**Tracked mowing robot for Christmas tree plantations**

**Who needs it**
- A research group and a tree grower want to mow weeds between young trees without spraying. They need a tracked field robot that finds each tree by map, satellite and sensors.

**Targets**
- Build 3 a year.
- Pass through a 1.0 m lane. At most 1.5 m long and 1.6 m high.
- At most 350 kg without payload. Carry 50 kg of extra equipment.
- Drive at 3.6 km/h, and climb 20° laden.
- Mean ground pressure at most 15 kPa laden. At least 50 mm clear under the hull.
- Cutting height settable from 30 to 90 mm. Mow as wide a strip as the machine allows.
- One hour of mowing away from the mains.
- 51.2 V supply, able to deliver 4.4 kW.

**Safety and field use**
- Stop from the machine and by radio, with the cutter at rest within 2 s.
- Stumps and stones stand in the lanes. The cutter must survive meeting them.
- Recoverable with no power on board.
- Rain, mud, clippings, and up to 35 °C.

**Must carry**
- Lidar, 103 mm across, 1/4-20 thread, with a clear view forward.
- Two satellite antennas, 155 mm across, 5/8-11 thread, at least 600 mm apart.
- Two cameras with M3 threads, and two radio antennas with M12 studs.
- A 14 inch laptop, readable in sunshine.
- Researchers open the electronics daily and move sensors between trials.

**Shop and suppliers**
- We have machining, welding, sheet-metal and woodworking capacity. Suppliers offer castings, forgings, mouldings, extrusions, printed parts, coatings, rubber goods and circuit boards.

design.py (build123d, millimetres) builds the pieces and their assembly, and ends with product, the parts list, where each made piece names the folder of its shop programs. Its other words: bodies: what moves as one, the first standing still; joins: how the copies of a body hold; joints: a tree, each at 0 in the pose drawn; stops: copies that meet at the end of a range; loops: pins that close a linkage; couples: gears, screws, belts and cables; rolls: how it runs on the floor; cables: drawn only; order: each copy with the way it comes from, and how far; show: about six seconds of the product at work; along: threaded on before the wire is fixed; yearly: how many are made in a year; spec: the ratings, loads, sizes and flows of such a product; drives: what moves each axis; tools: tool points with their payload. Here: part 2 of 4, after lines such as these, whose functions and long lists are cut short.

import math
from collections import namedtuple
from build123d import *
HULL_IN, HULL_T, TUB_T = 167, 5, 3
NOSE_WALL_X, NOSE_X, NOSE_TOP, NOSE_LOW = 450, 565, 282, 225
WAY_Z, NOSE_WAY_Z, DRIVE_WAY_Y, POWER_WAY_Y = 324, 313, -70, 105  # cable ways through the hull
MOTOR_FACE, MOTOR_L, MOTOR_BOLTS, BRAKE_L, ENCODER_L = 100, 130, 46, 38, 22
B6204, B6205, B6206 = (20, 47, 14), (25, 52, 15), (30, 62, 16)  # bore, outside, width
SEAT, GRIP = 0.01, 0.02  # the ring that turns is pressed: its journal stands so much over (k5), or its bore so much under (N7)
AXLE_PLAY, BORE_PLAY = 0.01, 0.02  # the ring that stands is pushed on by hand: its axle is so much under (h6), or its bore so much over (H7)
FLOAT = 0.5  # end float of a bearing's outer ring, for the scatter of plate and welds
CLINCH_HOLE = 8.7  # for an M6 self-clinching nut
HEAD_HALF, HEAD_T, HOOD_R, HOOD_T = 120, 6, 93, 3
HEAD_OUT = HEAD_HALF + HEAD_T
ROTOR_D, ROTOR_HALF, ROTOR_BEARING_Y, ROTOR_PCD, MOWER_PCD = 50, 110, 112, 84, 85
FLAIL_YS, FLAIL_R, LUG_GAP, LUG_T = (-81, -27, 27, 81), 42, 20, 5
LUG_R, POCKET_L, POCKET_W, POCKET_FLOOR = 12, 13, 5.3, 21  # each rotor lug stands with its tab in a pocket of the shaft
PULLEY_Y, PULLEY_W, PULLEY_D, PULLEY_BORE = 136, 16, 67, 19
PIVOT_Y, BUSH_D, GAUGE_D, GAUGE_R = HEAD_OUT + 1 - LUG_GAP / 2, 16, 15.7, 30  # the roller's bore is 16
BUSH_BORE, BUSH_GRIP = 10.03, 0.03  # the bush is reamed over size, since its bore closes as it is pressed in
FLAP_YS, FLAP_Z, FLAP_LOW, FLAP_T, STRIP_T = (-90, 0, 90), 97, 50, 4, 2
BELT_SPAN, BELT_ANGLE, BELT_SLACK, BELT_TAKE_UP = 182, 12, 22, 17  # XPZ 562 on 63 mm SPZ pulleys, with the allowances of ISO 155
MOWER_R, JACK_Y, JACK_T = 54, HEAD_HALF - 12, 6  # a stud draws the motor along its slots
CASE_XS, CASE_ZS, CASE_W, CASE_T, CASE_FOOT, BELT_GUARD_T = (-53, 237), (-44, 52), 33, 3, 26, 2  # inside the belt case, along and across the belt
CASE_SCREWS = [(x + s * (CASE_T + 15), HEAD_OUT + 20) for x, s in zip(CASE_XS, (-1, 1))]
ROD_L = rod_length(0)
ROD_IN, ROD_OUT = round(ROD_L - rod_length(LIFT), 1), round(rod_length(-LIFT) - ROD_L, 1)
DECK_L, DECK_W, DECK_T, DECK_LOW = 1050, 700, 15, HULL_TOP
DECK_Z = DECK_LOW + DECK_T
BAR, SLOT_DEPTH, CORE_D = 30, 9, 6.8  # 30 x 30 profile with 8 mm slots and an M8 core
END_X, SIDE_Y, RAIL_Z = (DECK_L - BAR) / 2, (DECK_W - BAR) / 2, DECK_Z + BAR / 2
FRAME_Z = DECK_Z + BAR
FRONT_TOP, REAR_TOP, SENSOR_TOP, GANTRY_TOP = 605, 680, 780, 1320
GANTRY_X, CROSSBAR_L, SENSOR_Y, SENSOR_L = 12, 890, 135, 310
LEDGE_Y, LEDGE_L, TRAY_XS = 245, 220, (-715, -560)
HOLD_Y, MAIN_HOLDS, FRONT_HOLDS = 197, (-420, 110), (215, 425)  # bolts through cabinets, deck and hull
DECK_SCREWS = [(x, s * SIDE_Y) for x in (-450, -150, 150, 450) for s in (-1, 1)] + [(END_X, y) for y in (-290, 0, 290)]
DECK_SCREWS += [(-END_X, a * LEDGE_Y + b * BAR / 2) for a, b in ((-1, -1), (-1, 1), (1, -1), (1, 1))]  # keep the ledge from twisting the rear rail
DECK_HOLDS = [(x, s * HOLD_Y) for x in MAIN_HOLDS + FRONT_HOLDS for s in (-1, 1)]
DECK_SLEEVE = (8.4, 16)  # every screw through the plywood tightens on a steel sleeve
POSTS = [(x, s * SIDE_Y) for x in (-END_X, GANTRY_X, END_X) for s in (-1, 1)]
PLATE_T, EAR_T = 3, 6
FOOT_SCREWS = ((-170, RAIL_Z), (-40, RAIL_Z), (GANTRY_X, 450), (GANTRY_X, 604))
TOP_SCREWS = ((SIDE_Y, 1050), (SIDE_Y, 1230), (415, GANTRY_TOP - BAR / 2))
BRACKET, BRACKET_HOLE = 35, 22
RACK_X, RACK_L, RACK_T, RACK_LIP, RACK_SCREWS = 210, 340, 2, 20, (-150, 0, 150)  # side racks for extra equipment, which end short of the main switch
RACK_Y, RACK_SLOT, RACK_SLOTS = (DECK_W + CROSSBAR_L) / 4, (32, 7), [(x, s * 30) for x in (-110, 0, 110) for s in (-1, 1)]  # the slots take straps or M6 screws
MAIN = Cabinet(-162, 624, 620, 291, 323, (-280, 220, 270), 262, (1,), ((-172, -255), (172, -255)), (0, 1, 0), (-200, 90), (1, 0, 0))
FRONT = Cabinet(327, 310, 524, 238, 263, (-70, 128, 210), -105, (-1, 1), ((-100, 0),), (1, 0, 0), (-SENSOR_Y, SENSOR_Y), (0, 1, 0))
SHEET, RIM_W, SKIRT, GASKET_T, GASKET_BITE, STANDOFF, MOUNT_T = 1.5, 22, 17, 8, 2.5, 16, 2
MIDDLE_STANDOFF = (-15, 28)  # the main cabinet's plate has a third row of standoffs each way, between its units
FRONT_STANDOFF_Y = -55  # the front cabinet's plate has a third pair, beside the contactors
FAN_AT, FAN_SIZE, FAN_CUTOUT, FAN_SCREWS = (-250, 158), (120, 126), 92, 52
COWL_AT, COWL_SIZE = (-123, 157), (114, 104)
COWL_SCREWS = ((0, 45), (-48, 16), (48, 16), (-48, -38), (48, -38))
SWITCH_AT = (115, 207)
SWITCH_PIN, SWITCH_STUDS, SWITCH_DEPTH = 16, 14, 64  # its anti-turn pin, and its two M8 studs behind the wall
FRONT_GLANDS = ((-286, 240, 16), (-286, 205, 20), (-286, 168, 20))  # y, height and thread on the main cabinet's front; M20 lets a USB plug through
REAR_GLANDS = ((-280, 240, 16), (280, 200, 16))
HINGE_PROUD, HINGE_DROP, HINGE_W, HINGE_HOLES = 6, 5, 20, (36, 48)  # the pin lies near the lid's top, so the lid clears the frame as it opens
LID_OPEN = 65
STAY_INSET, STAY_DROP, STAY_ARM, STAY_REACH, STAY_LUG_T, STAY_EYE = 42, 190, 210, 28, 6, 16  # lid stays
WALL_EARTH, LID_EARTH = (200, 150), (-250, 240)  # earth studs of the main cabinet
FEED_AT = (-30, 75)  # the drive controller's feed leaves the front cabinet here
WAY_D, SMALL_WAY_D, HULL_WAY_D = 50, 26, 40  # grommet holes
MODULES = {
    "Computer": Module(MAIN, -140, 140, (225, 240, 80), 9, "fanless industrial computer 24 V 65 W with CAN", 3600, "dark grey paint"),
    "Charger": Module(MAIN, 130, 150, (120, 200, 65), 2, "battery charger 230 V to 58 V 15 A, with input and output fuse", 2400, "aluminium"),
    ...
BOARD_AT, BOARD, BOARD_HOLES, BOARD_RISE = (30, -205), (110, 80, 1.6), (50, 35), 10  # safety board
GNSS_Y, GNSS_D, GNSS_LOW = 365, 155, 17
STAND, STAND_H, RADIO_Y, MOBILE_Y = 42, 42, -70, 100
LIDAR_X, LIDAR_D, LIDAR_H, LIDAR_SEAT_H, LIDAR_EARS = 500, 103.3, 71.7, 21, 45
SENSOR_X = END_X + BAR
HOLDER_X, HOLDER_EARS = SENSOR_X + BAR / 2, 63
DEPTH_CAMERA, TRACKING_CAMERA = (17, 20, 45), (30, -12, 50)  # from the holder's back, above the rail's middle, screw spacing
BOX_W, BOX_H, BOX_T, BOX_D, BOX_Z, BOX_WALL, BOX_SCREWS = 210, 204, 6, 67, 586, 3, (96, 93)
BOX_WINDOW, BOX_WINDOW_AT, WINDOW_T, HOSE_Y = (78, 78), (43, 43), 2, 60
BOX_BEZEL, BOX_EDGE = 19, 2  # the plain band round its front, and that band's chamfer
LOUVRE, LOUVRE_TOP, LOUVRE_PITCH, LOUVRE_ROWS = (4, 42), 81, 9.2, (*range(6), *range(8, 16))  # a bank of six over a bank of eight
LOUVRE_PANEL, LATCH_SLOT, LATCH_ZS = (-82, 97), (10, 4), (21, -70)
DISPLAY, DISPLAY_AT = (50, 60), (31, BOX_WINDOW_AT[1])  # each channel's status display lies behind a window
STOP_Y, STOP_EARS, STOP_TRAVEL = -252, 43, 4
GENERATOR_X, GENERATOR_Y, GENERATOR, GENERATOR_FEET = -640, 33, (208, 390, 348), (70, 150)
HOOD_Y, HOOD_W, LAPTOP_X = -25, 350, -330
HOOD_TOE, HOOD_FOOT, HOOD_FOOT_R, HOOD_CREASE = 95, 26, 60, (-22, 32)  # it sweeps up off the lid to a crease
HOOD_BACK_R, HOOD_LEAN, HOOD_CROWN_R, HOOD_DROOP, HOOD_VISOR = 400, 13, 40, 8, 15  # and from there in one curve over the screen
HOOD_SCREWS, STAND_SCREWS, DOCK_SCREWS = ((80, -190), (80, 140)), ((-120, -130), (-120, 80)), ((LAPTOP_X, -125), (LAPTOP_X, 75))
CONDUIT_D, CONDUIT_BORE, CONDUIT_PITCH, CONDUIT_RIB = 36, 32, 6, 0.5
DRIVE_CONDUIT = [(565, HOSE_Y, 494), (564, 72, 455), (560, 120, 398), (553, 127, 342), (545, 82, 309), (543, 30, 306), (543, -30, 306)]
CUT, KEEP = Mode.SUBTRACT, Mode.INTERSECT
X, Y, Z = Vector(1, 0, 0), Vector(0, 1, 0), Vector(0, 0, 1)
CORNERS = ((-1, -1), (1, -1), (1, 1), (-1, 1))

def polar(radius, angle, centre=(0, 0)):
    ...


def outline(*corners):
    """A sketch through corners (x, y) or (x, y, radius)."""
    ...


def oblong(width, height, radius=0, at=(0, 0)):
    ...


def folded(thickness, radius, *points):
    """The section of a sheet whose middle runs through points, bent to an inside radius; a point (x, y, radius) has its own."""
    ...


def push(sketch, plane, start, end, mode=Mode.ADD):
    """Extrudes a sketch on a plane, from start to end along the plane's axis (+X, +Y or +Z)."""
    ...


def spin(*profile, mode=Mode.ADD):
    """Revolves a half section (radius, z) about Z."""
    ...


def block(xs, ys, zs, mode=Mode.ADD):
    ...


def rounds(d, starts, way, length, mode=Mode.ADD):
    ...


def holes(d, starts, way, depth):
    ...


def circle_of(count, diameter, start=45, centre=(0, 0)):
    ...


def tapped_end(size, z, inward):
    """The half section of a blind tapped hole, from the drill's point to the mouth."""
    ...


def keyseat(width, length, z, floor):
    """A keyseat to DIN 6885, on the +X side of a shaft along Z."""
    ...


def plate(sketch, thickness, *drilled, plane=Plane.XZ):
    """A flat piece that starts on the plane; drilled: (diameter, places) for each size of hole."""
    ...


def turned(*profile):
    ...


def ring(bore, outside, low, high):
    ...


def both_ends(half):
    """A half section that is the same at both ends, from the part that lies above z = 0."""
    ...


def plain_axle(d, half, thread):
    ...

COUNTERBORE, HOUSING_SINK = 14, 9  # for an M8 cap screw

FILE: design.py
def make_stone_flap():
    top = FLAP_Z + 12
    return plate(oblong(2 * HEAD_HALF - 6, top - FLAP_LOW, 4, (0, (top + FLAP_LOW) / 2)), FLAP_T, (6.6, [(y, FLAP_Z) for y in FLAP_YS]), plane=Plane.YZ)


def make_flap_strip():
    return plate(oblong(2 * HEAD_HALF - 20, 22, 3, (0, FLAP_Z)), STRIP_T, (6.6, [(y, FLAP_Z) for y in FLAP_YS]), plane=Plane.YZ)


ROTOR_END, PULLEY_KEY = PULLEY_Y + PULLEY_W - 0.5, (6, 12, PULLEY_Y + 7.5, 6)  # width, length, middle, floor
FLAILS = [(FLAIL_YS[k], 90 * (k % 2) + 180 * half) for k in (0, 3, 1, 2) for half in (0, 1)]  # the outer ones first
ROTOR_LUGS = [(y + s * (LUG_GAP + LUG_T) / 2, angle) for y, angle in FLAILS for s in (-1, 1)]


def make_rotor_shaft():
    body, seat, stub, tail = ROTOR_D / 2, (B6205[0] + SEAT) / 2, (PULLEY_BORE - 0.02) / 2, ROTOR_BEARING_Y + B6205[2] + 1
    with BuildPart() as shaft:
        spin((0, -tail), (seat - 0.5, -tail), (seat, 0.5 - tail), (seat, -ROTOR_BEARING_Y), (15.5, -ROTOR_BEARING_Y), (15.5, -ROTOR_HALF), (body - 1, -ROTOR_HALF), (body, 1 - ROTOR_HALF),
             (body, ROTOR_HALF - 1), (body - 1, ROTOR_HALF), (15.5, ROTOR_HALF), (15.5, ROTOR_BEARING_Y), (seat, ROTOR_BEARING_Y), (seat, tail), (12, tail + 1), (12, PULLEY_Y),
             (stub, PULLEY_Y), (stub, ROTOR_END - 0.5), (stub - 0.5, ROTOR_END), *tapped_end(6, ROTOR_END, -1)[::-1])
        keyseat(*PULLEY_KEY)
        for z, angle in ROTOR_LUGS:
            with BuildSketch(Plane.YZ.rotated((0, 0, angle)).offset(POCKET_FLOOR)), Locations((0, z)):
                SlotOverall(POCKET_L, POCKET_W)
            extrude(amount=body, mode=CUT)
    return shaft.part


def make_rotor_lug():
    """No wider than its eye, so that the hammer's blade folds past it."""
    tab, tip = (POCKET_L - POCKET_W) / 2, FLAIL_R + LUG_R
    with BuildPart() as lug:
        push(outline((0, -LUG_R), (tip, -LUG_R, LUG_R), (tip, LUG_R, LUG_R), (0, LUG_R)), Plane.XY, 0, LUG_T)
        holes(ROTOR_D, [(0, 0, 0)], Z, LUG_T)
        block((POCKET_FLOOR, FLAIL_R), (-tab, tab), (0, LUG_T))
        holes(10.2, [(FLAIL_R, 0, 0)], Z, LUG_T)
    return lug.part


ROTOR_FLANGE = 6


def make_rotor_housing():
    seat, start, stop, face = (B6205[1] + BORE_PLAY) / 2, ROTOR_BEARING_Y, ROTOR_BEARING_Y + B6205[2] + FLOAT, HEAD_OUT + ROTOR_FLANGE
    with BuildPart() as housing:
        spin((seat + 0.5, start), (31.5, start), (32, start + 0.5), (32, HEAD_OUT), (50, HEAD_OUT), (50, face - 0.5), (49.5, face), (13, face), (13, stop + 2), (22, stop + 2),
             (22, stop), (seat, stop), (seat, start + 0.5))
        holes(6.6, [(x, y, HEAD_OUT) for x, y in circle_of(4, ROTOR_PCD)], Z, ROTOR_FLANGE)
    return housing.part


def make_pivot_bush():
    """Pressed into the head's side from within; it fills the gap between two lugs."""
    start, end, r = PIVOT_Y - LUG_GAP / 2 + 0.2, PIVOT_Y + LUG_GAP / 2 - 0.2, (BUSH_D + BUSH_GRIP) / 2
    return turned((BUSH_BORE / 2, start), (10.5, start), (11, start + 0.5), (11, HEAD_HALF), (r, HEAD_HALF), (r, end - 0.5), (r - 0.5, end), (BUSH_BORE / 2, end))


def make_gauge_axle():
    return plain_axle(GAUGE_D, HEAD_HALF, 8)


def make_gauge_roller():
    half = HEAD_HALF - 1
    return turned(*both_ends([(8, half), (GAUGE_R - 2, half), (GAUGE_R, half - 2)]))


def make_hammer():
    """X points away from the rotor, the bevelled edge toward +Y. The shank stays narrow until it is clear of the lugs in any position."""
    with BuildPart() as hammer:
        push(outline((8, -6), (37, -6, 8), (41.5, 14), (41, 14), (32, 2, 3), (8, 6)), Plane.XY, -28, 28)
        rounds(22, [(0, 0, -10)], Z, 20)
        push(outline((-12, -9.5), (25, -9.5), (32, -28), (50, -28), (50, 28), (32, 28), (25, 9.5), (-12, 9.5)), Plane.XZ, -20, 20, KEEP)
        holes(11, [(0, 0, -10)], Z, 20)
    return hammer.part


def belt_section(depth):
    """The SPZ section, as (radius, z)."""
    r, middle, narrow = PULLEY_D / 2, PULLEY_W / 2, 4.85 - depth * math.tan(math.radians(17))
    return [(r, middle + 4.85), (r - depth, middle + narrow), (r - depth, middle - narrow), (r, middle - 4.85)]


def make_pulley():
    with BuildPart() as pulley:
        spin((PULLEY_BORE / 2, 0), (PULLEY_D / 2, 0), *belt_section(11)[::-1], (PULLEY_D / 2, PULLEY_W), (PULLEY_BORE / 2, PULLEY_W))
        block((0, 12.3), (-3, 3), (0, PULLEY_W), CUT)
    return pulley.part


def make_belt():
    section = Plane.XZ * outline(*belt_section(8))
    with BuildPart() as belt:
        revolve(Rot(0, 0, 90) * section, Axis.Z, 180)
        revolve(Pos(BELT_SPAN, 0, 0) * Rot(0, 0, -90) * section, Axis((BELT_SPAN, 0, 0), Z), 180)
        for angle in (90, -90):
            extrude(Rot(0, 0, angle) * section, BELT_SPAN, dir=X)
    return belt.part


def make_belt_case():
    """A roof and two ends, welded to the head's left side; X runs from the rotor to the motor."""
    h = CASE_T / 2
    rear, front, low, top = CASE_XS[0] - h, CASE_XS[1] + h, CASE_ZS[0] + h, CASE_ZS[1] + h
    with BuildPart() as case:
        push(folded(CASE_T, CASE_T, (rear - h - CASE_FOOT, low), (rear, low), (rear, top), (front, top), (front, low), (front + h + CASE_FOOT, low)), Plane.XZ, HEAD_OUT, HEAD_OUT + CASE_W)
        holes(CLINCH_HOLE, [(x, y, CASE_ZS[0]) for x, y in CASE_SCREWS], Z, CASE_T)
    return case.part


def make_belt_guard():
    """It closes the case's side and bottom. With its two screws out it drops, and slides out under the nose."""
    h, reach, (rear, front), (low, top) = BELT_GUARD_T / 2, CASE_T + CASE_FOOT, CASE_XS, CASE_ZS
    face = HEAD_OUT + CASE_W + BELT_GUARD_T + h
    with BuildPart() as guard:
        push(folded(BELT_GUARD_T, BELT_GUARD_T, (HEAD_OUT + HEAD_T + 0.5, low - h), (face, low - h), (face, top + CASE_T)), Plane.YZ, rear - reach, front + reach)
        push(outline((rear - reach, low - 5), (front + reach, low - 5), (front + reach, low + 10, 3), (front + CASE_T, top + CASE_T, 3), (rear - CASE_T, top + CASE_T, 3), (rear - reach, low + 10, 3)),
             Plane.XZ, HEAD_OUT, HULL_IN, KEEP)
        holes(7, [(x, y, low) for x, y in CASE_SCREWS], -Z, BELT_GUARD_T)
    return guard.part


MOWER_END, MOWER_PLUG = -40, (0, -60, -38)


def make_mower_stator():
    """Along Z, measured from the robot's middle plane; X points away from the flail rotor, and Y down."""
    with BuildPart() as stator:
        spin((12.05, HEAD_HALF), (12.05, 105), (28, 105), (28, -15), (6.05, -15), (6.05, MOWER_END), (MOWER_R - 4, MOWER_END), (MOWER_R, MOWER_END + 4), (MOWER_R, HEAD_HALF))
        for z in range(-5, 86, 15):  # cooling grooves
            spin(*ring(98, 110, z, z + 6), mode=CUT)
        block((-15, 15), (MOWER_PLUG[1] - 10, -45), (MOWER_PLUG[2], -8))  # plug
        holes(6, [(x, y, HEAD_HALF) for x, y in circle_of(4, MOWER_PCD)], -Z, 14)
        holes(8, [(MOWER_R, 0, JACK_Y)], -X, 13)
    return stator.part


def make_mower_rotor():
    stub, tail = (PULLEY_BORE - 0.02) / 2, MOWER_END - BRAKE_L
    with BuildPart() as rotor:
        spin((0, tail), (6, tail), (6, -14.9), (27.5, -14.9), (27.5, 104.9), (12, 104.9), (12, PULLEY_Y), (stub, PULLEY_Y), (stub, ROTOR_END), *tapped_end(6, ROTOR_END, -1)[::-1])
        keyseat(*PULLEY_KEY)
    return rotor.part


PISTON = (56, 86)


def make_actuator_case():
    """Along Z from its rear pin, which lies along Y."""
    with BuildPart() as case:
        push(outline((-10, -10, 10), (10, -10, 10), (10, 18), (-10, 18)), Plane.XZ, -9.5, 9.5)
        push(oblong(40, 78, 19, (0, 19)), Plane.XY, 17, 44)
        rounds(32, [(0, 0, 44)], Z, 88)
        rounds(38, [(0, 38, 44)], Z, 70)  # motor
        holes(26.1, [(0, 0, PISTON[0] - ROD_IN)], Z, PISTON[1] - PISTON[0] + ROD_IN + ROD_OUT)
        holes(20.1, [(0, 0, PISTON[1])], Z, 60)
        holes(10.1, [(0, -10, 0)], Y, 20)
    return case.part


def make_actuator_rod():
    with BuildPart() as rod:
        rounds(26, [(0, 0, PISTON[0])], Z, PISTON[1] - PISTON[0])
        rounds(20, [(0, 0, PISTON[1])], Z, ROD_L - 18 - PISTON[1])
        push(outline((-10, ROD_L - 19), (10, ROD_L - 19), (10, ROD_L + 10, 10), (-10, ROD_L + 10, 10)), Plane.XZ, -9.5, 9.5)
        holes(10.1, [(0, -10, ROD_L)], Y, 20)
    return rod.part


# ---------------------------------------------------------------- deck and frame
DECK_HOLES = {  # diameter: places
    COUNTERBORE: POSTS,  # the posts' screws pass right through, and bear on the rails' cores
    DECK_SLEEVE[1] + 0.4: DECK_SCREWS + DECK_HOLDS,
    64: [(c.x + c.way_x, s * POWER_WAY_Y) for c in (MAIN, FRONT) for s in c.ways],
}


def make_deck():
    return plate(oblong(DECK_L, DECK_W), DECK_T, *DECK_HOLES.items(), plane=Plane.XY)


def profile_section(cells):
    """The outline and the round voids (x, y, diameter) of a slotted profile, 30 wide and 30 or 60 high."""
    h, rise = BAR / 2, (cells - 1) * BAR
    slot = [(-4.1, 0), (-4.1, 2.2), (-8.25, 2.2), (-8.25, 5), (-4.3, SLOT_DEPTH)]
    slot += [(-across, depth) for across, depth in slot[::-1]]
    corners = [(-h, -h, 2)] + [(a, d - h) for a, d in slot] + [(h, -h, 2)]
    corners += [(h - d, k * BAR + a) for k in range(cells) for a, d in slot] + [(h, rise + h, 2)]
    corners += [(-a, rise + h - d) for a, d in slot] + [(-h, rise + h, 2)]
    corners += [(d - h, k * BAR - a) for k in reversed(range(cells)) for a, d in slot]
    voids = [(0, k * BAR, CORE_D) for k in range(cells)] + [(a * 11.6, b * 11.6 + rise * (b > 0), 3.6) for a, b in CORNERS]
    return corners, voids + [(0, (k - 0.5) * BAR, 18) for k in range(1, cells)]


Rail = namedtuple("Rail", "length tapped drilled cells", defaults=((), (), 1))
CORE_TAP = 24
ENDS = (BAR / 2, DECK_W - BAR / 2)
RAILS = {  # along Z; drilled: (station, the face that it is drilled from, diameter, counterbored)
    "Side rail": Rail(DECK_L - 2 * BAR, (), [(END_X - BAR / 2 + GANTRY_X, "-Y", 9, True)]),
    "Front rail": Rail(DECK_W, (), [(z, "-Y", 9, True) for z in ENDS]),
    "Rear rail": Rail(DECK_W, (), [(z, "-Y", 9, True) for z in ENDS] + [(DECK_W / 2 + s * LEDGE_Y, "-X", 9, True) for s in (-1, 1)]),
    "Front post": Rail(FRONT_TOP - BAR - FRAME_Z, (0, 1)),
    "Rear post": Rail(REAR_TOP - BAR - FRAME_Z, (0, 1)),
    "Upright": Rail(GANTRY_TOP - BAR - FRAME_Z, (0, 1)),
    "Sensor post": Rail(SENSOR_TOP - FRONT_TOP, (0,)),
    "Front top rail": Rail(DECK_W, (), [(z, "+Y", 9, True) for z in ENDS] + [(DECK_W / 2 + s * SENSOR_Y, "-Y", 9, True) for s in (-1, 1)]),
    "Rear top rail": Rail(DECK_W, (), [(z, "+Y", 9, True) for z in ENDS]),
    "Crossbar": Rail(CROSSBAR_L, (), [(CROSSBAR_L / 2 + s * SIDE_Y, "+Y", 9, True) for s in (-1, 1)]),
    "Sensor rail": Rail(SENSOR_L, (), [(SENSOR_L / 2 + s * SENSOR_Y, "-X", 6.6, True) for s in (-1, 1)]),
    "Ledge arm": Rail(LEDGE_L, (1,), (), 2),
}
FACES = {"+X": X, "-X": -X, "+Y": Y, "-Y": -Y}


def profile(name):
    rail = RAILS[name]
    corners, voids = profile_section(rail.cells)
    with BuildPart() as bar:
        push(outline(*corners), Plane.XY, 0, rail.length)
        for x, y, d in voids:
            holes(d, [(x, y, 0)], Z, rail.length)
        for end in rail.tapped:
            holes(8, [(0, 0, end * rail.length)], Z * (1 - 2 * end), CORE_TAP)  # M8
        for station, face, d, counterbored in rail.drilled:
            mouth = Z * station + FACES[face] * (BAR / 2)
            holes(d, [mouth], -FACES[face], BAR)
            if counterbored:
                holes(COUNTERBORE, [mouth], -FACES[face], SLOT_DEPTH)
    return bar.part


def make_side_rail():
    return profile("Side rail")


def make_front_rail():
    return profile("Front rail")


def make_rear_rail():
    return profile("Rear rail")


def make_front_post():
    return profile("Front post")


def make_rear_post():
    return profile("Rear post")


def make_upright():
    return profile("Upright")


def make_sensor_post():
    return profile("Sensor post")


def make_front_top_rail():
    return profile("Front top rail")


def make_rear_top_rail():
    return profile("Rear top rail")


def make_crossbar():
    return profile("Crossbar")


def make_sensor_rail():
    return profile("Sensor rail")


def make_ledge_arm():
    return profile("Ledge arm")


def make_foot_gusset():
    front, low = GANTRY_X + BAR / 2, DECK_Z + 2
    with BuildPart() as gusset:
        push(outline((-228, low, 2), (front, low, 2), (front, 668, 2), (front - 24, 668, 2)), Plane.XZ, 0, PLATE_T)
        push(outline((-128, 425, 4), (-10, 425, 4), (-10, 578, 4)), Plane.XZ, 0, PLATE_T, CUT)
        holes(6.6, [(x, 0, z) for x, z in FOOT_SCREWS], Y, PLATE_T)
    return gusset.part


def make_top_gusset():
    inner, tip, low = SIDE_Y - BAR / 2, CROSSBAR_L / 2, 1020
    sketch = outline((inner, low, 2), (inner + BAR, low, 2), (tip, GANTRY_TOP - BAR, 2), (tip, GANTRY_TOP, 2), (inner, GANTRY_TOP, 2))
    return plate(sketch, PLATE_T, (6.6, TOP_SCREWS), plane=Plane.YZ)


def make_side_rack():
    """Its leg lies on the side rail's outer face, and its shelf level with the rail's top, so that equipment stands on both."""
    face, shelf, lip = DECK_W / 2, FRAME_Z - RACK_T / 2, (CROSSBAR_L - RACK_T) / 2
    leg = face + RACK_T / 2
    with BuildPart() as rack:
        push(folded(RACK_T, RACK_T, (leg, DECK_Z + 2), (leg, shelf), (lip, shelf), (lip, FRAME_Z + RACK_LIP)), Plane.YZ, -RACK_L / 2, RACK_L / 2)
        holes(6.6, [(x, face, RAIL_Z) for x in RACK_SCREWS], Y, RACK_T)
        for x, y in RACK_SLOTS:
            push(oblong(*RACK_SLOT, RACK_SLOT[1] / 2, (x, RACK_Y + y)), Plane.XY, FRAME_Z - RACK_T, FRAME_Z, CUT)
    return rack.part


GENERATOR_SCREWS = [(GENERATOR_X + a * GENERATOR_FEET[0], GENERATOR_Y + b * GENERATOR_FEET[1]) for a, b in CORNERS]
TRAY_SCREWS = [(x, s * LEDGE_Y) for s in (-1, 1) for x in TRAY_XS]


def make_ledge_tray():
    sketch = oblong(LEDGE_L - 2, 2 * LEDGE_Y + BAR, 3, (-DECK_L / 2 - LEDGE_L / 2 - 1, 0))
    return plate(sketch, PLATE_T, (6.6, TRAY_SCREWS + GENERATOR_SCREWS), plane=Plane.XY)


# ---------------------------------------------------------------- cabinets, about the middle of their floors
def standoff_places(cabinet):
    rear, front, half = cabinet.plate
    xs, ys = [rear + 12, front - 12], [12 - half, half - 12]
    if cabinet is MAIN:
        xs, ys = [*xs, MIDDLE_STANDOFF[0]], [*ys, MIDDLE_STANDOFF[1]]
    else:
        ys.append(FRONT_STANDOFF_Y)
    return [(x, y) for x in xs for y in ys]


def cabinet_tub(cabinet, holds):
    wall, top = (cabinet.width - SHEET) / 2, cabinet.height - SHEET
    push(folded(SHEET, SHEET, (-wall, top), (-wall, SHEET / 2), (wall, SHEET / 2), (wall, top)), Plane.YZ, -cabinet.length / 2, cabinet.length / 2)
    holes(10, [(x - cabinet.x, s * HOLD_Y, 0) for x in holds for s in (-1, 1)], Z, SHEET)
    holes(8.7, standoff_places(cabinet), Z, SHEET)
    holes(WAY_D, [(cabinet.way_x, s * POWER_WAY_Y, 0) for s in cabinet.ways], Z, SHEET)


def hinge_frames(cabinet):
    """Z lies along each pin, X points away from the wall and Y down."""
    way = Vector(cabinet.hinge_way)
    edge = way * (abs(way.dot(Vector(cabinet.length, cabinet.width))) / 2 + HINGE_PROUD)
    return [Plane(Vector(way.Y * h, way.X * h, cabinet.lid - HINGE_DROP) + edge, way, way.cross(-Z)) for h in cabinet.hinges]


def hinge_screws(cabinet):
    """On the outside of the wall."""
    return [frame.from_local_coords((-HINGE_PROUD, y, HINGE_W / 2)) for frame in hinge_frames(cabinet) for y in HINGE_HOLES]


def fan_screws():
    return [(FAN_AT[0] + a * FAN_SCREWS, FAN_AT[1] + a * FAN_SCREWS) for a in (-1, 1)]


def make_main_tub():
    half = MAIN.width / 2
    with BuildPart() as tub:
        cabinet_tub(MAIN, MAIN_HOLDS)
        push(oblong(FAN_CUTOUT, FAN_CUTOUT, 2, FAN_AT), Plane.XZ, -half, half, CUT)
        holes(4.5, [(x, -half, z) for x, z in fan_screws()], Y, MAIN.width)
        holes(WAY_D, [(COWL_AT[0], -half, COWL_AT[1])], Y, SHEET)
        holes(3.3, [(COWL_AT[0] + x, -half, COWL_AT[1] + z) for x, z in COWL_SCREWS], Y, SHEET)
        holes(3.3, hinge_screws(MAIN), -Y, SHEET)
    return tub.part


def make_front_tub():
    with BuildPart() as tub:
        cabinet_tub(FRONT, FRONT_HOLDS)
        holes(22.3, [(SWITCH_AT[0], -FRONT.width / 2, SWITCH_AT[1])], Y, SHEET)  # 22 mm panel hole
        holes(4.4, [(SWITCH_AT[0], -FRONT.width / 2, SWITCH_AT[1] - SWITCH_PIN)], Y, SHEET)
    return tub.part


def cabinet_end(cabinet, *drilled):
    half, top = cabinet.width / 2 - SHEET, cabinet.height - SHEET
    return plate(outline((-half, SHEET, SHEET), (half, SHEET, SHEET), (half, top), (-half, top)), SHEET, *drilled, plane=Plane.YZ)


def gland_holes(glands):
    return [(size + 0.3, [(y, z)]) for y, z, size in glands]


def make_main_rear_wall():
    return cabinet_end(MAIN, *gland_holes(REAR_GLANDS), (6, [WALL_EARTH]))


def make_main_front_wall():
    return cabinet_end(MAIN, *gland_holes(FRONT_GLANDS))


def make_front_rear_wall():
    return cabinet_end(FRONT)


def make_front_front_wall():
    return cabinet_end(FRONT, (SMALL_WAY_D, [FEED_AT]), (3.3, [(p.Y, p.Z) for p in hinge_screws(FRONT)]))


def frame_piece(cabinet, outside, inside, radius, thickness):
    """A flat frame whose edges lie so far inside the cabinet's walls."""
    with BuildPart() as frame:
        push(oblong(cabinet.length - 2 * outside, cabinet.width - 2 * outside, radius), Plane.XY, 0, thickness)
        push(oblong(cabinet.length - 2 * inside, cabinet.width - 2 * inside, 2 * SHEET), Plane.XY, 0, thickness, CUT)
    return frame.part


def make_main_rim():
    return frame_piece(MAIN, 0, RIM_W, 0, SHEET)


def make_front_rim():
    return frame_piece(FRONT, 0, RIM_W, 0, SHEET)


def make_main_gasket():
    return frame_piece(MAIN, RIM_W - 7, RIM_W + 9, 8, GASKET_T)


def make_front_gasket():
    return frame_piece(FRONT, RIM_W - 7, RIM_W + 9, 8, GASKET_T)


def cabinet_collar(cabinet):
    """One half of the upstand that the lid's gasket closes on."""
    x, y = cabinet.length / 2 - RIM_W - SHEET / 2, cabinet.width / 2 - RIM_W - SHEET / 2
    with BuildPart() as collar:
        push(folded(SHEET, SHEET, (0, -y), (x, -y), (x, y), (0, y)), Plane.XY, cabinet.height - SHEET, cabinet.lid - SHEET - GASKET_T + GASKET_BITE)
    return collar.part


def make_main_collar():
    return cabinet_collar(MAIN)


def make_front_collar():
    return cabinet_collar(FRONT)


def cabinet_lid(cabinet):
    """The top lies at z = 0."""
    x, y, flat = (cabinet.length - SHEET) / 2, (cabinet.width - SHEET) / 2, 1.5 * SHEET + 1
    push(folded(SHEET, SHEET, (-x, -SKIRT), (-x, -SHEET / 2), (x, -SHEET / 2), (x, -SKIRT)), Plane.XZ, flat - y, y - flat)
    push(folded(SHEET, SHEET, (-y, -SKIRT), (-y, -SHEET / 2), (y, -SHEET / 2), (y, -SKIRT)), Plane.YZ, flat - x, x - flat)
    holes(22.3, cabinet.locks, -Z, SHEET)


def make_main_lid():
    with BuildPart() as lid:
        cabinet_lid(MAIN)
        holes(5.5, [(x - MAIN.x, y) for x, y in HOOD_SCREWS + STAND_SCREWS + DOCK_SCREWS], -Z, SHEET)
        holes(6, [LID_EARTH], -Z, SHEET)
    return lid.part


def make_front_lid():
    with BuildPart() as lid:
        cabinet_lid(FRONT)
    return lid.part


def module_screws(module):
    return [(s * (module.size[0] / 2 - 10), s * (module.size[1] / 2 - 10)) for s in (-1, 1)]


BOARD_SCREWS = [(a * BOARD_HOLES[0], b * BOARD_HOLES[1]) for a, b in CORNERS]


def mounting_plate(cabinet, *drilled):
    rear, front, half = cabinet.plate
    screws = [(m.x + x, m.y + y) for m in MODULES.values() if m.cabinet is cabinet for x, y in module_screws(m)]
    return plate(oblong(front - rear, 2 * half, 4, ((rear + front) / 2, 0)), MOUNT_T, (6.6, standoff_places(cabinet)), (4.5, screws), *drilled, plane=Plane.XY)


def make_main_plate():
    return mounting_plate(MAIN, (4.2, [(BOARD_AT[0] + x, BOARD_AT[1] + y) for x, y in BOARD_SCREWS]))


def make_front_plate():
    return mounting_plate(FRONT)


def make_safety_board():
    return plate(oblong(*BOARD[:2]), BOARD[2], (3.2, BOARD_SCREWS), plane=Plane.XY)


def module_ports(module):
    return [(0, (k - (module.ports - 1) / 2) * (module.size[1] - 10) / module.ports, module.size[2]) for k in range(module.ports)]


def make_module(name):
    module = MODULES[name]
    length, width, height = module.size
    with BuildPart() as unit:
        push(oblong(length, width, 3), Plane.XY, 0, height)
        for x in range(20, length // 2 - 6, 10):  # cooling grooves
            for s in (-1, 1):
                block((s * x, s * (x + 5)), (-width, width), (height * 0.8, height), CUT)
        for x, y, z in module_ports(module):  # keyed sockets
            push(outline((x - 8, y - 7), (x + 8, y - 7), (x + 8, y + 3), (x + 4, y + 7), (x - 8, y + 7)), Plane.XY, z, z + 8)
        holes(4, module_screws(module), Z, 9)
    return unit.part


def louvred_filter():
    width, height = FAN_SIZE
    push(oblong(width, height, 10), Plane.XY, 0, 9)
    push(oblong(width - 8, height - 8, 8), Plane.XY, 9, 14)
    push(oblong(FAN_CUTOUT - 1, FAN_CUTOUT - 1, 3), Plane.XY, -14, 0)
    push(oblong(FAN_CUTOUT - 6, FAN_CUTOUT - 6, 3), Plane.XY, -14, 8, CUT)
    for k in range(11):
        push(oblong(98, 4.6, 0, (0, k * 9 - 50)), Plane.XY, 6, 14, CUT)
    push(oblong(34, 5, 2, (0, 52)), Plane.XY, 11, 14, CUT)  # the catch of the filter mat
    holes(4, [(a * FAN_SCREWS, b * FAN_SCREWS) for a, b in CORNERS], Z, 5.6)


def make_filter_fan():
    with BuildPart() as fan:
        louvred_filter()
        push(oblong(FAN_CUTOUT - 1, FAN_CUTOUT - 1, 3), Plane.XY, -42, -14)
        spin(*ring(32, 82, -38, -14), mode=CUT)
        for a, b in CORNERS:
            block((a * 3, a * 30), (b * 3, b * 30), (-42, -38), CUT)
    return fan.part


def make_outlet_filter():
    with BuildPart() as outlet:
        louvred_filter()
    return outlet.part


def make_cable_cowl():
    """Open downward; Z points away from the wall."""
    low = -COWL_SIZE[1] / 2
    with BuildPart() as cowl:
        push(oblong(*COWL_SIZE, 2), Plane.XY, 0, 3)
        push(outline((-39, low), (39, low), (39, 37, 26), (-39, 37, 26)), Plane.XY, 3, 34)
        fillet([e for e in cowl.edges().group_by(Axis.Z)[-1] if e.center().Y > low + 1], 14)
        push(outline((-32, low), (32, low), (32, 31, 26), (-32, 31, 26)), Plane.XY, 0, 28, CUT)
        holes(4.5, COWL_SCREWS, Z, 3)
    return cowl.part


def make_switch_body():
    """It goes in from behind; z = 0 is the outside of the wall."""
    back, studs = 18 - SWITCH_DEPTH, [(s * SWITCH_STUDS, 0) for s in (-1, 1)]
    with BuildPart() as switch:
        spin((8.05, 6), (11, 6), (11, -SHEET), (27, -SHEET), (27, back, 3), (0, back), (0, -10), (9.05, -10), (9.05, -6.9), (8.05, -6.9))
        rounds(4, [(0, -SWITCH_PIN, -SHEET)], Z, 1.3)
        rounds(8, [(x, y, -SWITCH_DEPTH) for x, y in studs], Z, 18)
        for stud in studs:
            push(Pos(*stud) * hexagon(13), Plane.XY, back - 6, back)
    return switch.part


def make_switch_bezel():
    return turned((11, 0), (20, 0), (20, 4), (18, 6), (11, 6))


def make_switch_knob():
    with BuildPart() as knob:
        spin((0, -10), (9, -10), (9, -7), (8, -7), (8, 6), (10, 6), (10, 9), (0, 9))
        push(oblong(20, 7, 3), Plane.XY, 9, 20)
    return knob.part


def make_lock_housing():
    return turned((9.05, 11), (18, 11), (20, 9), (20, 0), (11, 0), (11, -16), (7.05, -16), (7.05, 0), (9.05, 0))


def make_lock_insert():
    with BuildPart() as insert:
        spin((0, 11), (9, 11), (9, 0), (7, 0), (7, -16.1), (9, -16.1), (9, -20), (0, -20))
        push(oblong(14, 4, 1), Plane.XY, 7, 11, CUT)  # key slot
        holes(6, [(0, 0, -20)], Z, 12)
    return insert.part


def lock_cam(cabinet):
    """A cranked tongue that reaches under the rim; the lid's top lies at z = 0."""
    under = cabinet.height - SHEET - cabinet.lid - 1.5
    with BuildPart() as cam:
        push(folded(3, 1, (-10, -21.5), (13, -21.5), (22, under), (40, under)), Plane.XZ, -9, 9)
        holes(6.6, [(0, 0, -20)], -Z, 3)
    return cam.part


def stay_pins(opened=0):
    """The stay's pins on the wall and on the lid, from the hinge: X points away from the wall, Y up."""
    on_lid = Vector(-STAY_ARM, HINGE_DROP - SHEET - STAY_REACH)
    return Vector(-HINGE_PROUD - SHEET - STAY_REACH, -STAY_DROP), on_lid.rotate(Axis.Z, -opened)


STAY_SHUT, STAY_OPEN = (on_lid - on_wall for on_wall, on_lid in (stay_pins(), stay_pins(LID_OPEN)))
STAY_STROKE, STAY_PISTON = STAY_OPEN.length - STAY_SHUT.length, (24, 44)


def make_stay_lug():
    return plate(outline((-40, -STAY_REACH), (40, -STAY_REACH), (0, 13, 9)), STAY_LUG_T, (6, [(0, 0)]), plane=Plane.XY)  # M6


def stay_eye(z):
    rounds(14, [(0, 0.2 - STAY_EYE / 2, z)], Y, STAY_EYE - 0.4)
    holes(8.1, [(0, -STAY_EYE / 2, z)], Y, STAY_EYE)

def make_stay_tube():
    """Along Z from its pin, which lies along Y."""
    with BuildPart() as tube:
        spin((0, 3), (4, 3), (4, 12), (7, 15), (7, 200), (4.05, 200), (4.05, STAY_PISTON[1] + STAY_STROKE), (5.55, STAY_PISTON[1] + STAY_STROKE), (5.55, STAY_PISTON[0]), (0, STAY_PISTON[0]))
        stay_eye(0)
    return tube.part


def make_stay_rod():
    with BuildPart() as rod:
        spin((0, STAY_PISTON[0]), (5.5, STAY_PISTON[0]), (5.5, STAY_PISTON[1]), (4, STAY_PISTON[1]), (4, STAY_SHUT.length - 3), (0, STAY_SHUT.length - 3))
        stay_eye(STAY_SHUT.length)
    return rod.part


def hinge_leaf(length, bore):
    """The pin lies along Z, the wall on the -X side, and the leaf reaches toward +Y."""
    rounds(10, [(0, 0, 0)], Z, HINGE_W)
    block((-HINGE_PROUD, 3 - HINGE_PROUD), (0, length), (0, HINGE_W))
    holes(bore, [(0, 0, 0)], Z, HINGE_W)


def make_hinge_leaf():
    with BuildPart() as leaf:
        hinge_leaf(HINGE_HOLES[-1] + 8, 5)
        block((-HINGE_PROUD, 0.8 - HINGE_PROUD), (0, SKIRT), (0, HINGE_W), CUT)  # clears the lid's skirt
        holes(4.5, [(-HINGE_PROUD, y, HINGE_W / 2) for y in HINGE_HOLES], X, 3)
    return leaf.part


def make_lid_leaf():
    with BuildPart() as leaf:
        hinge_leaf(SKIRT - HINGE_DROP, 5.15)
    return leaf.part


# ---------------------------------------------------------------- sensors and their holders
def hood_curve(inset, droop):
    """The corners (x, z, radius) of the hood's back and crown, so far inside its inner face, and where the crown ends, falling by droop."""
    back, crown, (x, z) = HOOD_BACK_R - inset, HOOD_CROWN_R - inset, HOOD_CREASE
    lean, over = (r * math.tan(math.radians(angle / 2)) for r, angle in ((back, HOOD_LEAN), (crown, 90 - HOOD_LEAN + droop)))
    first = (x - SHEET / 2 - inset, z + 10 + lean)
    second = polar(lean + 2 * SHEET + over, 90 + HOOD_LEAN, first)
    return (*first, back), (*second, crown), polar(over, 180 + droop, second)


def make_sun_hood():
    t, (back, crown, end) = SHEET, hood_curve(-SHEET / 2, HOOD_DROOP)
    section = folded(t, 2 * t, (HOOD_TOE, t / 2), (HOOD_FOOT, t / 2, HOOD_FOOT_R), HOOD_CREASE, (*back[:2], HOOD_BACK_R), (*crown[:2], HOOD_CROWN_R), polar(HOOD_VISOR, 180 + HOOD_DROOP, end))
    with BuildPart() as hood:
        push(section, Plane.XZ, HOOD_Y - HOOD_W / 2, HOOD_Y + HOOD_W / 2)
        holes(5.5, HOOD_SCREWS, Z, t)
    return hood.part


def make_laptop_shade():
    """Its cheeks follow the hood's curve, and fall away beside the screen."""
    t, half, rear, slope = SHEET, HOOD_W / 2 - SHEET / 2, -212, 42
    back, crown, end = hood_curve(1, slope)
    with BuildPart() as shade:
        push(folded(t, t, (HOOD_Y - half, 175), (HOOD_Y - half, t / 2), (HOOD_Y + half, t / 2), (HOOD_Y + half, 175)), Plane.YZ, rear, back[0])
        push(outline((rear, -1), (back[0], -1), back, crown, (rear, end[1] - (end[0] - rear) * math.tan(math.radians(slope)), 4)), Plane.XZ, -300, 300, KEEP)
        holes(5.5, STAND_SCREWS, Z, t)
    return shade.part


def make_laptop():
    near, far, hinge = HOOD_Y - 168, HOOD_Y + 168, (-222, 19)
    with BuildPart() as laptop:
        push(oblong(230, far - near, 6, (LAPTOP_X - 3, HOOD_Y)), Plane.XY, 0, 19)
        push(oblong(110, 290, 3, (LAPTOP_X + 40, HOOD_Y)), Plane.XY, 17.5, 19, CUT)  # keyboard
        push(Pos(*hinge) * Rot(0, 0, 42) * outline((-4, -6, 3), (192, -6, 3), (192, 3, 3), (-4, 3, 3)), Plane.XZ, near, far)
        holes(5, DOCK_SCREWS, Z, 10)
    return laptop.part


def make_generator():
    depth, length, height = GENERATOR
    with BuildPart() as generator:
        push(outline((-length / 2, 12, 20), (length / 2, 12, 20), (length / 2, 296, 60), (-length / 2, 296, 60)), Plane.YZ, -depth / 2, depth / 2)
        fillet(generator.edges().group_by(Axis.X)[0] + generator.edges().group_by(Axis.X)[-1], 18)
        push(outline((-112, 280), (165, 280), (135, 316, 30), (-10, height + 4, 200), (-100, 338, 15)), Plane.YZ, -24, 24)  # handle
        push(outline((-75, 297, 5), (95, 297, 4), (90, 306, 4), (-10, 325, 100), (-72, 318, 6)), Plane.YZ, -24, 24, CUT)
        rounds(48, [(0, -135, 285)], Z, 46)  # fuel cap
        push(oblong(130, 150, 12, (0, 150)), Plane.XZ, length / 2 - 5, length / 2, CUT)  # socket panel
        for k in range(7):  # cooling slots
            push(oblong(120, 8, 4, (0, 70 + 20 * k)), Plane.XZ, -length / 2, 8 - length / 2, CUT)
        feet = [(a * GENERATOR_FEET[0], b * GENERATOR_FEET[1]) for a, b in CORNERS]
        rounds(30, feet, Z, 14)
        holes(6, feet, Z, 11)
    return generator.part


def make_stop_box():
    with BuildPart() as box:
        push(oblong(38, 64, 4), Plane.XY, 0, 26)
        push(oblong(24, 2 * STOP_EARS + 18, 6), Plane.XY, 0, 3)
        spin((0, 14 - STOP_TRAVEL), (12.05, 14 - STOP_TRAVEL), (12.05, 16), (11.05, 16), (11.05, 26), (0, 26), mode=CUT)
        holes(6.6, [(0, s * STOP_EARS) for s in (-1, 1)], Z, 3)
    return box.part


def make_stop_button():
    return turned((0, 14), (12, 14), (12, 16), (11, 16), (11, 30), (20, 30), (20, 40, 5), (0, 42))


def make_satellite_antenna():
    r = GNSS_D / 2
    with BuildPart() as antenna:
        spin((7.94, 0), (24, 0, 3), (46, 27, 8), (r - 2, 36, 2), (r, 40), (r, 42), (r - 1.5, 42), (r - 1.5, 43.5), (r, 43.5), (r - 3, 49, 4), (38, 67, 110), (0, 67), (0, 14), (7.94, 14))
        rounds(13, [(20, 46, 14)], Z, 22)  # TNC socket
    return antenna.part


def make_antenna_stud():
    with BuildPart() as stud:
        push(hexagon(21), Plane.XY, 0, 8)
        spin((0, -7), (3, -7), (3, 1), (10, 1), (10, GNSS_LOW), (7.94, GNSS_LOW), (7.94, GNSS_LOW + 12), (0, GNSS_LOW + 12))  # M6 below, 5/8-11 above
    return stud.part


def make_antenna_stand():
    with BuildPart() as stand:
        push(oblong(STAND, STAND, 2), Plane.XY, 0, STAND_H)
        push(oblong(STAND - 8, STAND_H - EAR_T - 4, 2, (0, (STAND_H + EAR_T - 4) / 2)), Plane.YZ, -STAND, STAND, CUT)
        holes(6.6, [(0, 0, 0)], Z, EAR_T)
        holes(12.5, [(0, 0, STAND_H)], -Z, 4)
    return stand.part


def make_radio_antenna():
    return turned((0, -12), (6, -12), (6, 0), (21, 0), (21, 14), (13, 47, 3), (0, 47))


def make_mobile_antenna():
    return turned((0, -12), (6, -12), (6, 0), (22, 0), (22, 9), (20.5, 10), (19, 78, 5), (0, 78))


def make_lidar_seat():
    """Under the lidar's middle; its ears lie on the sensor rail."""
    rail = SENSOR_X - LIDAR_X
    with BuildPart() as seat:
        rounds(76, [(0, 0, 0)], Z, LIDAR_SEAT_H)
        push(oblong(BAR, 2 * LIDAR_EARS + 20, 4, (rail, 0)), Plane.XY, 0, EAR_T)
        holes(6.8, [(0, 0, 0)], Z, LIDAR_SEAT_H)  # for the lidar's 1/4-20 screw
        holes(12, [(0, 0, 0)], Z, 9)
        holes(6.6, [(rail, s * LIDAR_EARS) for s in (-1, 1)], Z, EAR_T)
    return seat.part


def make_lidar_body():
    r = LIDAR_D / 2
    with BuildPart() as body:
        spin((3.175, 0), (r, 0, 1), (r, 19), (r - 6, 19), (r - 6, 57), (r, 57), (r, LIDAR_H, 2), (0, LIDAR_H), (0, 8), (3.175, 8))
        rounds(12, [(0, 45, 10)], Y, 16)  # cable boss
    return body.part


def make_lidar_window():
    return turned(*ring(LIDAR_D - 12, LIDAR_D - 1, 19, 57))


def camera_screws(camera):
    return [(s * camera[2] / 2, camera[1]) for s in (-1, 1)]


def make_camera_holder():
    """X points away from the rail; z = 0 is the rail's middle."""
    with BuildPart() as holder:
        push(oblong(2 * HOLDER_EARS + 18, BAR, 4), Plane.YZ, 0, EAR_T)
        push(outline((0, -24), (TRACKING_CAMERA[0], -24), (TRACKING_CAMERA[0], 4), (DEPTH_CAMERA[0], 4), (DEPTH_CAMERA[0], 32), (0, 32)), Plane.XZ, -42, 42)
        holes(6.6, [(0, s * HOLDER_EARS, 0) for s in (-1, 1)], X, EAR_T)
        for camera in (DEPTH_CAMERA, TRACKING_CAMERA):
            holes(3.4, [(0, y, z) for y, z in camera_screws(camera)], X, camera[0])
            holes(7, [(0, y, z) for y, z in camera_screws(camera)], X, camera[0] - 5)
    return holder.part


def camera_body(camera, width, depth, corner):
    with BuildPart() as body:
        push(oblong(width, 25, corner), Plane.YZ, 0, depth)
        push(oblong(width - 6, 19, corner - 2), Plane.YZ, depth - 1.5, depth, CUT)
        holes(3, [(0, y, 0) for y, _ in camera_screws(camera)], X, 4.5)
    return body.part


def camera_glass(width, depth, corner, lenses):
    with BuildPart() as glass:
        push(oblong(width - 6, 19, corner - 2), Plane.YZ, depth - 1.5, depth)
        holes(10, [(depth, y, 0) for y in lenses], -X, 0.6)
    return glass.part


def make_controller_plate():
    """Z points forward, Y up."""
    return plate(oblong(BOX_W, BOX_H, 3), BOX_T, (6.6, [(s * 88, FRONT_TOP - BAR / 2 - BOX_Z) for s in (-1, 1)]), (4.5, CONTROLLER_SCREWS), (4, BOX_BOSSES), plane=Plane.XY)  # M4


BOX_BOSSES = [(a * BOX_SCREWS[0], b * BOX_SCREWS[1]) for a, b in CORNERS]
CONTROLLER_SCREWS = [(-60, -35), (60, 80)]
HOSE_DEPTH = DRIVE_CONDUIT[0][0] - DECK_L / 2 - BOX_T


def make_controller_cover():
    """Open toward -Z; Y is up."""
    low, inside, bezel, (panel_low, panel_top) = -BOX_H / 2, BOX_D - BOX_WALL, BOX_D - BOX_BEZEL, LOUVRE_PANEL
    with BuildPart() as cover:
        push(oblong(BOX_W, BOX_H, 4), Plane.XY, 0, BOX_D)
        chamfer(cover.edges().group_by(Axis.Z)[-1], BOX_EDGE)
        push(oblong(BOX_W - 2 * BOX_WALL, BOX_H - 2 * BOX_WALL, 1), Plane.XY, 0, inside, CUT)
        for x, y in BOX_BOSSES:
            push(oblong(15, 15, 1, (x, y)), Plane.XY, 0, inside)
        holes(4.5, BOX_BOSSES, Z, BOX_D)
        holes(8, [(x, y, 6) for x, y in BOX_BOSSES], Z, BOX_D)
        for s in (-1, 1):
            wall = (s * BOX_W / 2 - BOX_WALL, s * BOX_W / 2 + BOX_WALL)
            block((s * BOX_W / 2 - 0.8, s * BOX_W / 2 + 0.8), (panel_low, panel_top), (0, bezel), CUT)  # the louvres lie in a sunk panel
            for k in LOUVRE_ROWS:
                push(oblong(*LOUVRE, 0, (LOUVRE_TOP - k * LOUVRE_PITCH, bezel - 2 - LOUVRE[1] / 2)), Plane.YZ, *wall, CUT)
            for z in LATCH_ZS:
                push(oblong(*LATCH_SLOT, 0, (z, 6)), Plane.YZ, *wall, CUT)
            push(oblong(*BOX_WINDOW, 2, (s * BOX_WINDOW_AT[0], BOX_WINDOW_AT[1])), Plane.XY, inside, BOX_D, CUT)
        for x, width, depth in ((HOSE_Y + 1, CONDUIT_D + 6, HOSE_DEPTH + CONDUIT_D / 2 + 2), (FEED_AT[0], 36, 34)):  # notches for conduit and feed
            push(outline((x - width / 2, -1), (x + width / 2, -1), (x + width / 2, depth, 16), (x - width / 2, depth, 16)), Plane.XZ, low, low + BOX_WALL, CUT)
    return cover.part


def make_controller_window():
    return plate(oblong(2 * BOX_WINDOW_AT[0] + BOX_WINDOW[0] + 10, BOX_WINDOW[1] + 6, 3), WINDOW_T, plane=Plane.XY)


def make_drive_controller():
    with BuildPart() as controller:
        push(oblong(140, 135, 4, (0, 22.5)), Plane.XY, 0, 12)
        push(oblong(116, 135, 4, (0, 22.5)), Plane.XY, 12, 48)
        for s in (-1, 1):
            push(oblong(*DISPLAY, 2, (s * DISPLAY_AT[0], DISPLAY_AT[1])), Plane.XY, 48, 58)
        holes(4, CONTROLLER_SCREWS, Z, 9)
    return controller.part


def conduit_path(points):
    return Edge.make_spline([Vector(p) for p in points])


def conduit_section(path, along):
    way = path % along
    return Plane(path @ along, X - way * way.X, way)


def conduit(points):
    path = conduit_path(points)
    count = 2 * round(path.length / CONDUIT_PITCH)
    with BuildPart() as hose:
        for k in range(count + 1):
            with BuildSketch(conduit_section(path, k / count)):
                Circle(CONDUIT_D / 2 - CONDUIT_RIB * (k % 2))
        loft(ruled=True)
        for k in range(count // 2 + 1):
            with BuildSketch(conduit_section(path, 2 * k / count)):
                Circle(CONDUIT_BORE / 2)
        loft(ruled=True, mode=CUT)
    return hose.part


def make_conduit_clip():
    """The conduit lies along Y."""
    rise = DRIVE_CONDUIT[-1][2] - NOSE_TOP
    with BuildPart() as clip:
        rounds(CONDUIT_D + 6, [(0, 12, rise)], Y, 12)
        block((-16, 16), (-9, 24), (0, 2))
        block((-16, 16), (12, 24), (0, 12))
        holes(CONDUIT_D, [(0, 12, rise)], Y, 12)
        holes(6.6, [(0, 0, 0)], Z, 2)
    return clip.part


def cable_tie(bundle):
    """Round a profile at the origin and a bundle beside it on +X."""
    def loop(gap):
        h, r, tip = BAR / 2 + gap, max(bundle / 2 + 0.1, 10) + gap, BAR / 2 + bundle + 3.05 + gap
        return outline((-h, -h, 2 + gap), (h, -h, 2 + gap), (h + bundle / 3, -r, 4), (tip, -r, r - 2), (tip, r, r - 2), (h + bundle / 3, r, 4), (h, h, 2 + gap), (-h, h, 2 + gap))

    with BuildPart() as tie:
        push(loop(1.2), Plane.XY, -2.4, 2.4)
        push(loop(0), Plane.XY, -2.4, 2.4, CUT)
        block((-4, 4), (BAR / 2 + 1, BAR / 2 + 6), (-3.5, 3.5))
    return tie.part


# ---------------------------------------------------------------- standard parts
def hexagon(across_flats):
    return outline(*circle_of(6, across_flats / math.cos(math.radians(30)), 0))


def screw(standard, d, length):
    """The head stands on z = 0."""
    with BuildPart() as piece:
        spin((0, -length), (0.4 * d, -length), (d / 2, 0.1 * d - length), (d / 2, 0), (0, 0))
        if standard == "ISO4017":
            flats, height = {6: (10, 4), 8: (13, 5.3), 10: (16, 6.4), 12: (18, 7.5)}[d]
            push(hexagon(flats), Plane.XY, 0, height)
        elif standard == "ISO4762":
            r = {3: 5.5, 4: 7, 6: 10, 6.35: 9.5, 8: 13}[d] / 2
            spin((0, 0), (r, 0), (r, 0.9 * d), (r - 0.1 * d, d), (0, d))
            push(hexagon(0.78 * d), Plane.XY, 0.45 * d, d, CUT)
        else:
            r, height = {4: (3.8, 2.2), 4.2: (4, 3.1), 5: (4.75, 2.75), 6: (5.25, 3.3)}[d]
            spin((0, 0), (r, 0), (r, 0.15 * height), (0.8 * r, 0.65 * height), (0.45 * r, height), (0, height))
            push(hexagon(0.6 * d), Plane.XY, 0.4 * height, height, CUT)
    return piece.part


def shoulder_screw(shoulder, length, thread, thread_length, head, height):
    with BuildPart() as piece:
        r, end = (shoulder - 0.03) / 2, -length - thread_length
        spin((0, end), (thread / 2, end), (thread / 2, -length), (r, -length), (r, 0), (head / 2, 0), (head / 2, height), (0, height))
        push(hexagon(shoulder / 2), Plane.XY, height / 2, height, CUT)
    return piece.part


def nut(d, flats, height, collar=0):
    with BuildPart() as piece:
        push(hexagon(flats), Plane.XY, 0, height)
        if collar:
            rounds(0.92 * flats, [(0, 0, height)], Z, collar)
        holes(d, [(0, 0, 0)], Z, height + collar)
    return piece.part


def make_weld_nut():
    with BuildPart() as piece:
        add(nut(8, 14, 6.5))
        spin(*ring(8, 10.45, -0.9, 0))  # its pilot
    return piece.part


def make_slot_nut():
    """The profile's face lies at z = 0, its slot along X."""
    with BuildPart() as piece:
        half = [(3.9, -0.6), (3.9, -2.2), (7.6, -2.2), (7.6, -5), (5.4, -7.2)]
        push(outline(*half, *[(-y, z) for y, z in half[::-1]]), Plane.YZ, -7, 7)
        holes(6, [(0, 0, 0)], -Z, 8)
    return piece.part


def make_corner_bracket():
    with BuildPart() as bracket:
        push(outline((0, 0), (BRACKET, 0), (BRACKET, 4), (4, BRACKET), (0, BRACKET)), Plane.XZ, -14, 14)
        block((4, BRACKET), (-11, 11), (4, BRACKET), CUT)
        holes(6.6, [(BRACKET_HOLE, 0, 0)], Z, 4)
        holes(6.6, [(0, 0, BRACKET_HOLE)], X, 4)
    return bracket.part


def inner_ring(bore, outside, width, balls=0):
    race = bore + 0.32 * (outside - bore)
    with BuildPart() as piece:
        spin(*ring(bore, race, 0, width))
        if balls:
            with Locations((0, 0, width / 2)):
                Torus(race / 2, balls / 2)
    return piece.part


def outer_ring(bore, outside, width, balls=0):
    race, rim = (bore + 0.32 * (outside - bore)) / 2, (outside - 0.28 * (outside - bore)) / 2
    with BuildPart() as piece:
        spin((race + 0.1, 0.3), (rim, 0.3), (rim, 0), (outside / 2, 0), (outside / 2, width), (rim, width), (rim, width - 0.3), (race + 0.1, width - 0.3))
        if balls:
            with Locations((0, 0, width / 2)):
                Torus(race, balls / 2 + 0.1, mode=CUT)
    return piece.part


def key(width, height, length):
    return plate(oblong(width, length, width / 2), height, plane=Plane.YZ)


def grommet(hole, wall):
    r = hole / 2
    return turned((r - 3, 2), (r - 3, -wall - 2), (r + 1, -wall - 2), (r + 2, -wall), (r, -wall), (r, 0), (r + 3, 0), (r + 3, 2))


def make_gland():
    with BuildPart() as gland:
        push(hexagon(19), Plane.XY, 0, 3.5)
        spin((0, -8), (8, -8), (8, 1), (7.6, 1), (7.6, 5.5), (10.6, 5.5), (10.6, 19), (7.6, 25), (0, 25))
        holes(10, [(0, 0, -8)], Z, 33)
    return gland.part


def make_split_gland():
    """Its seal is slit, and closes round a lead that has its plugs on."""
    with BuildPart() as gland:
        push(hexagon(24), Plane.XY, 0, 4)
        spin((0, -9), (10, -9), (10, 6), (12.5, 6), (12.5, 20), (9, 26), (0, 26))
        holes(6, [(0, 0, -9)], Z, 35)
        holes(16.5, [(0, 0, -9)], Z, 20)
    return gland.part


# ---------------------------------------------------------------- where each copy sits, and how it gets there
PLACES, BODIES, JOINS = {}, {"carrier": []}, []
SIDES = {-1: "right", 1: "left"}
# Every screw that has no lock nut is set in medium thread locker; the tension screws have a locking patch.
SCREWS = {f"{kind} M{d}x{length}": (standard, d, length) for kind, standard, sizes in (
    ("Bolt", "ISO4017", ((6, 12), (6, 20), (8, 20), (8, 30), (10, 20), (10, 25), (10, 150), (10, 160), (12, 110))),
    ("Cap screw", "ISO4762", ((3, 6), (3, 8), (4, 12), (6, 25), (6, 30), (8, 20), (8, 40), (8, 55), (8, 65))),
    ("Button screw", "ISO7380", ((4, 6), (4, 8), (4, 10), (4, 12), (5, 12), (6, 10), (6, 12), (6, 16))),
) for d, length in sizes}
WASHERS = {"Washer M10": 2, "Heavy washer M10": 4, "Sealing washer M5": 1.5}  # thickness, where it isn't 1.6


def fit(piece, place=Location(), body="carrier"):
    """Places one more copy of a piece, and gives its name."""
    PLACES.setdefault(piece, []).append(place)
    name = f"{piece}-{len(PLACES[piece])}"
    BODIES.setdefault(body, []).append(name)
    return name


def facing(point, out, x=None):
    return Location(Plane(point, x_dir=x, z_dir=out))


def across(x, y, z, s):
    """On side s, y from the middle plane, with Z pointing outward and X forward."""
    return facing((x, s * y, z), Y * s, X)


def put(names, way=None, travel=50, **how):
    names = [names] if isinstance(names, str) else list(names)
    return {"put": names, **({"from": list(way), "travel": travel} if way is not None else {}), **how}


def aside(name, steps, way=None, travel=50, **how):
    return [{"group": name, "steps": steps}, put("@" + name, way, travel, **how)]


def join(first, others, how):
    JOINS.extend([first, other, how] for other in ([others] if isinstance(others, str) else others))


def fed(names, out, travel, then):
    return put(names, path=[list(out * travel), *map(list, then)]) if then else put(names, out, travel)


def screwed(piece, points, out, body="carrier", washer=None, then=()):
    """The steps that drive screws in at points on a face that looks toward out; then: their further way out of a tight place."""
    steps, lift = [], 0
    if washer:
        steps, lift = [put([fit(washer, facing(p, out), body) for p in points], out, 5)], WASHERS.get(washer, 1.6)
    length = SCREWS[piece][2] if piece in SCREWS else 10
    return steps + [fed([fit(piece, facing(Vector(p) + out * lift, out), body) for p in points], out, length + 1, then)]


def nuts(piece, points, out, body="carrier", travel=16, then=()):
    return [fed([fit(piece, facing(p, out), body) for p in points], out, travel, then)]


def bearing(size, place, inner_body, outer_body):
    return [fit(f"Inner ring {size}", place, inner_body), fit(f"Outer ring {size}", place, outer_body)]


def grommet_in(piece, wall, point, out):
    name = fit(piece, facing(point, out))
    join(name, wall, "snap")
    return put(name, out, 12)


def clinched(sheet, points, out, body="carrier"):
    names = [fit("Clinch nut M6", facing(p, out), body) for p in points]
    join(sheet, names, "press")
    return put(names, out, 6)
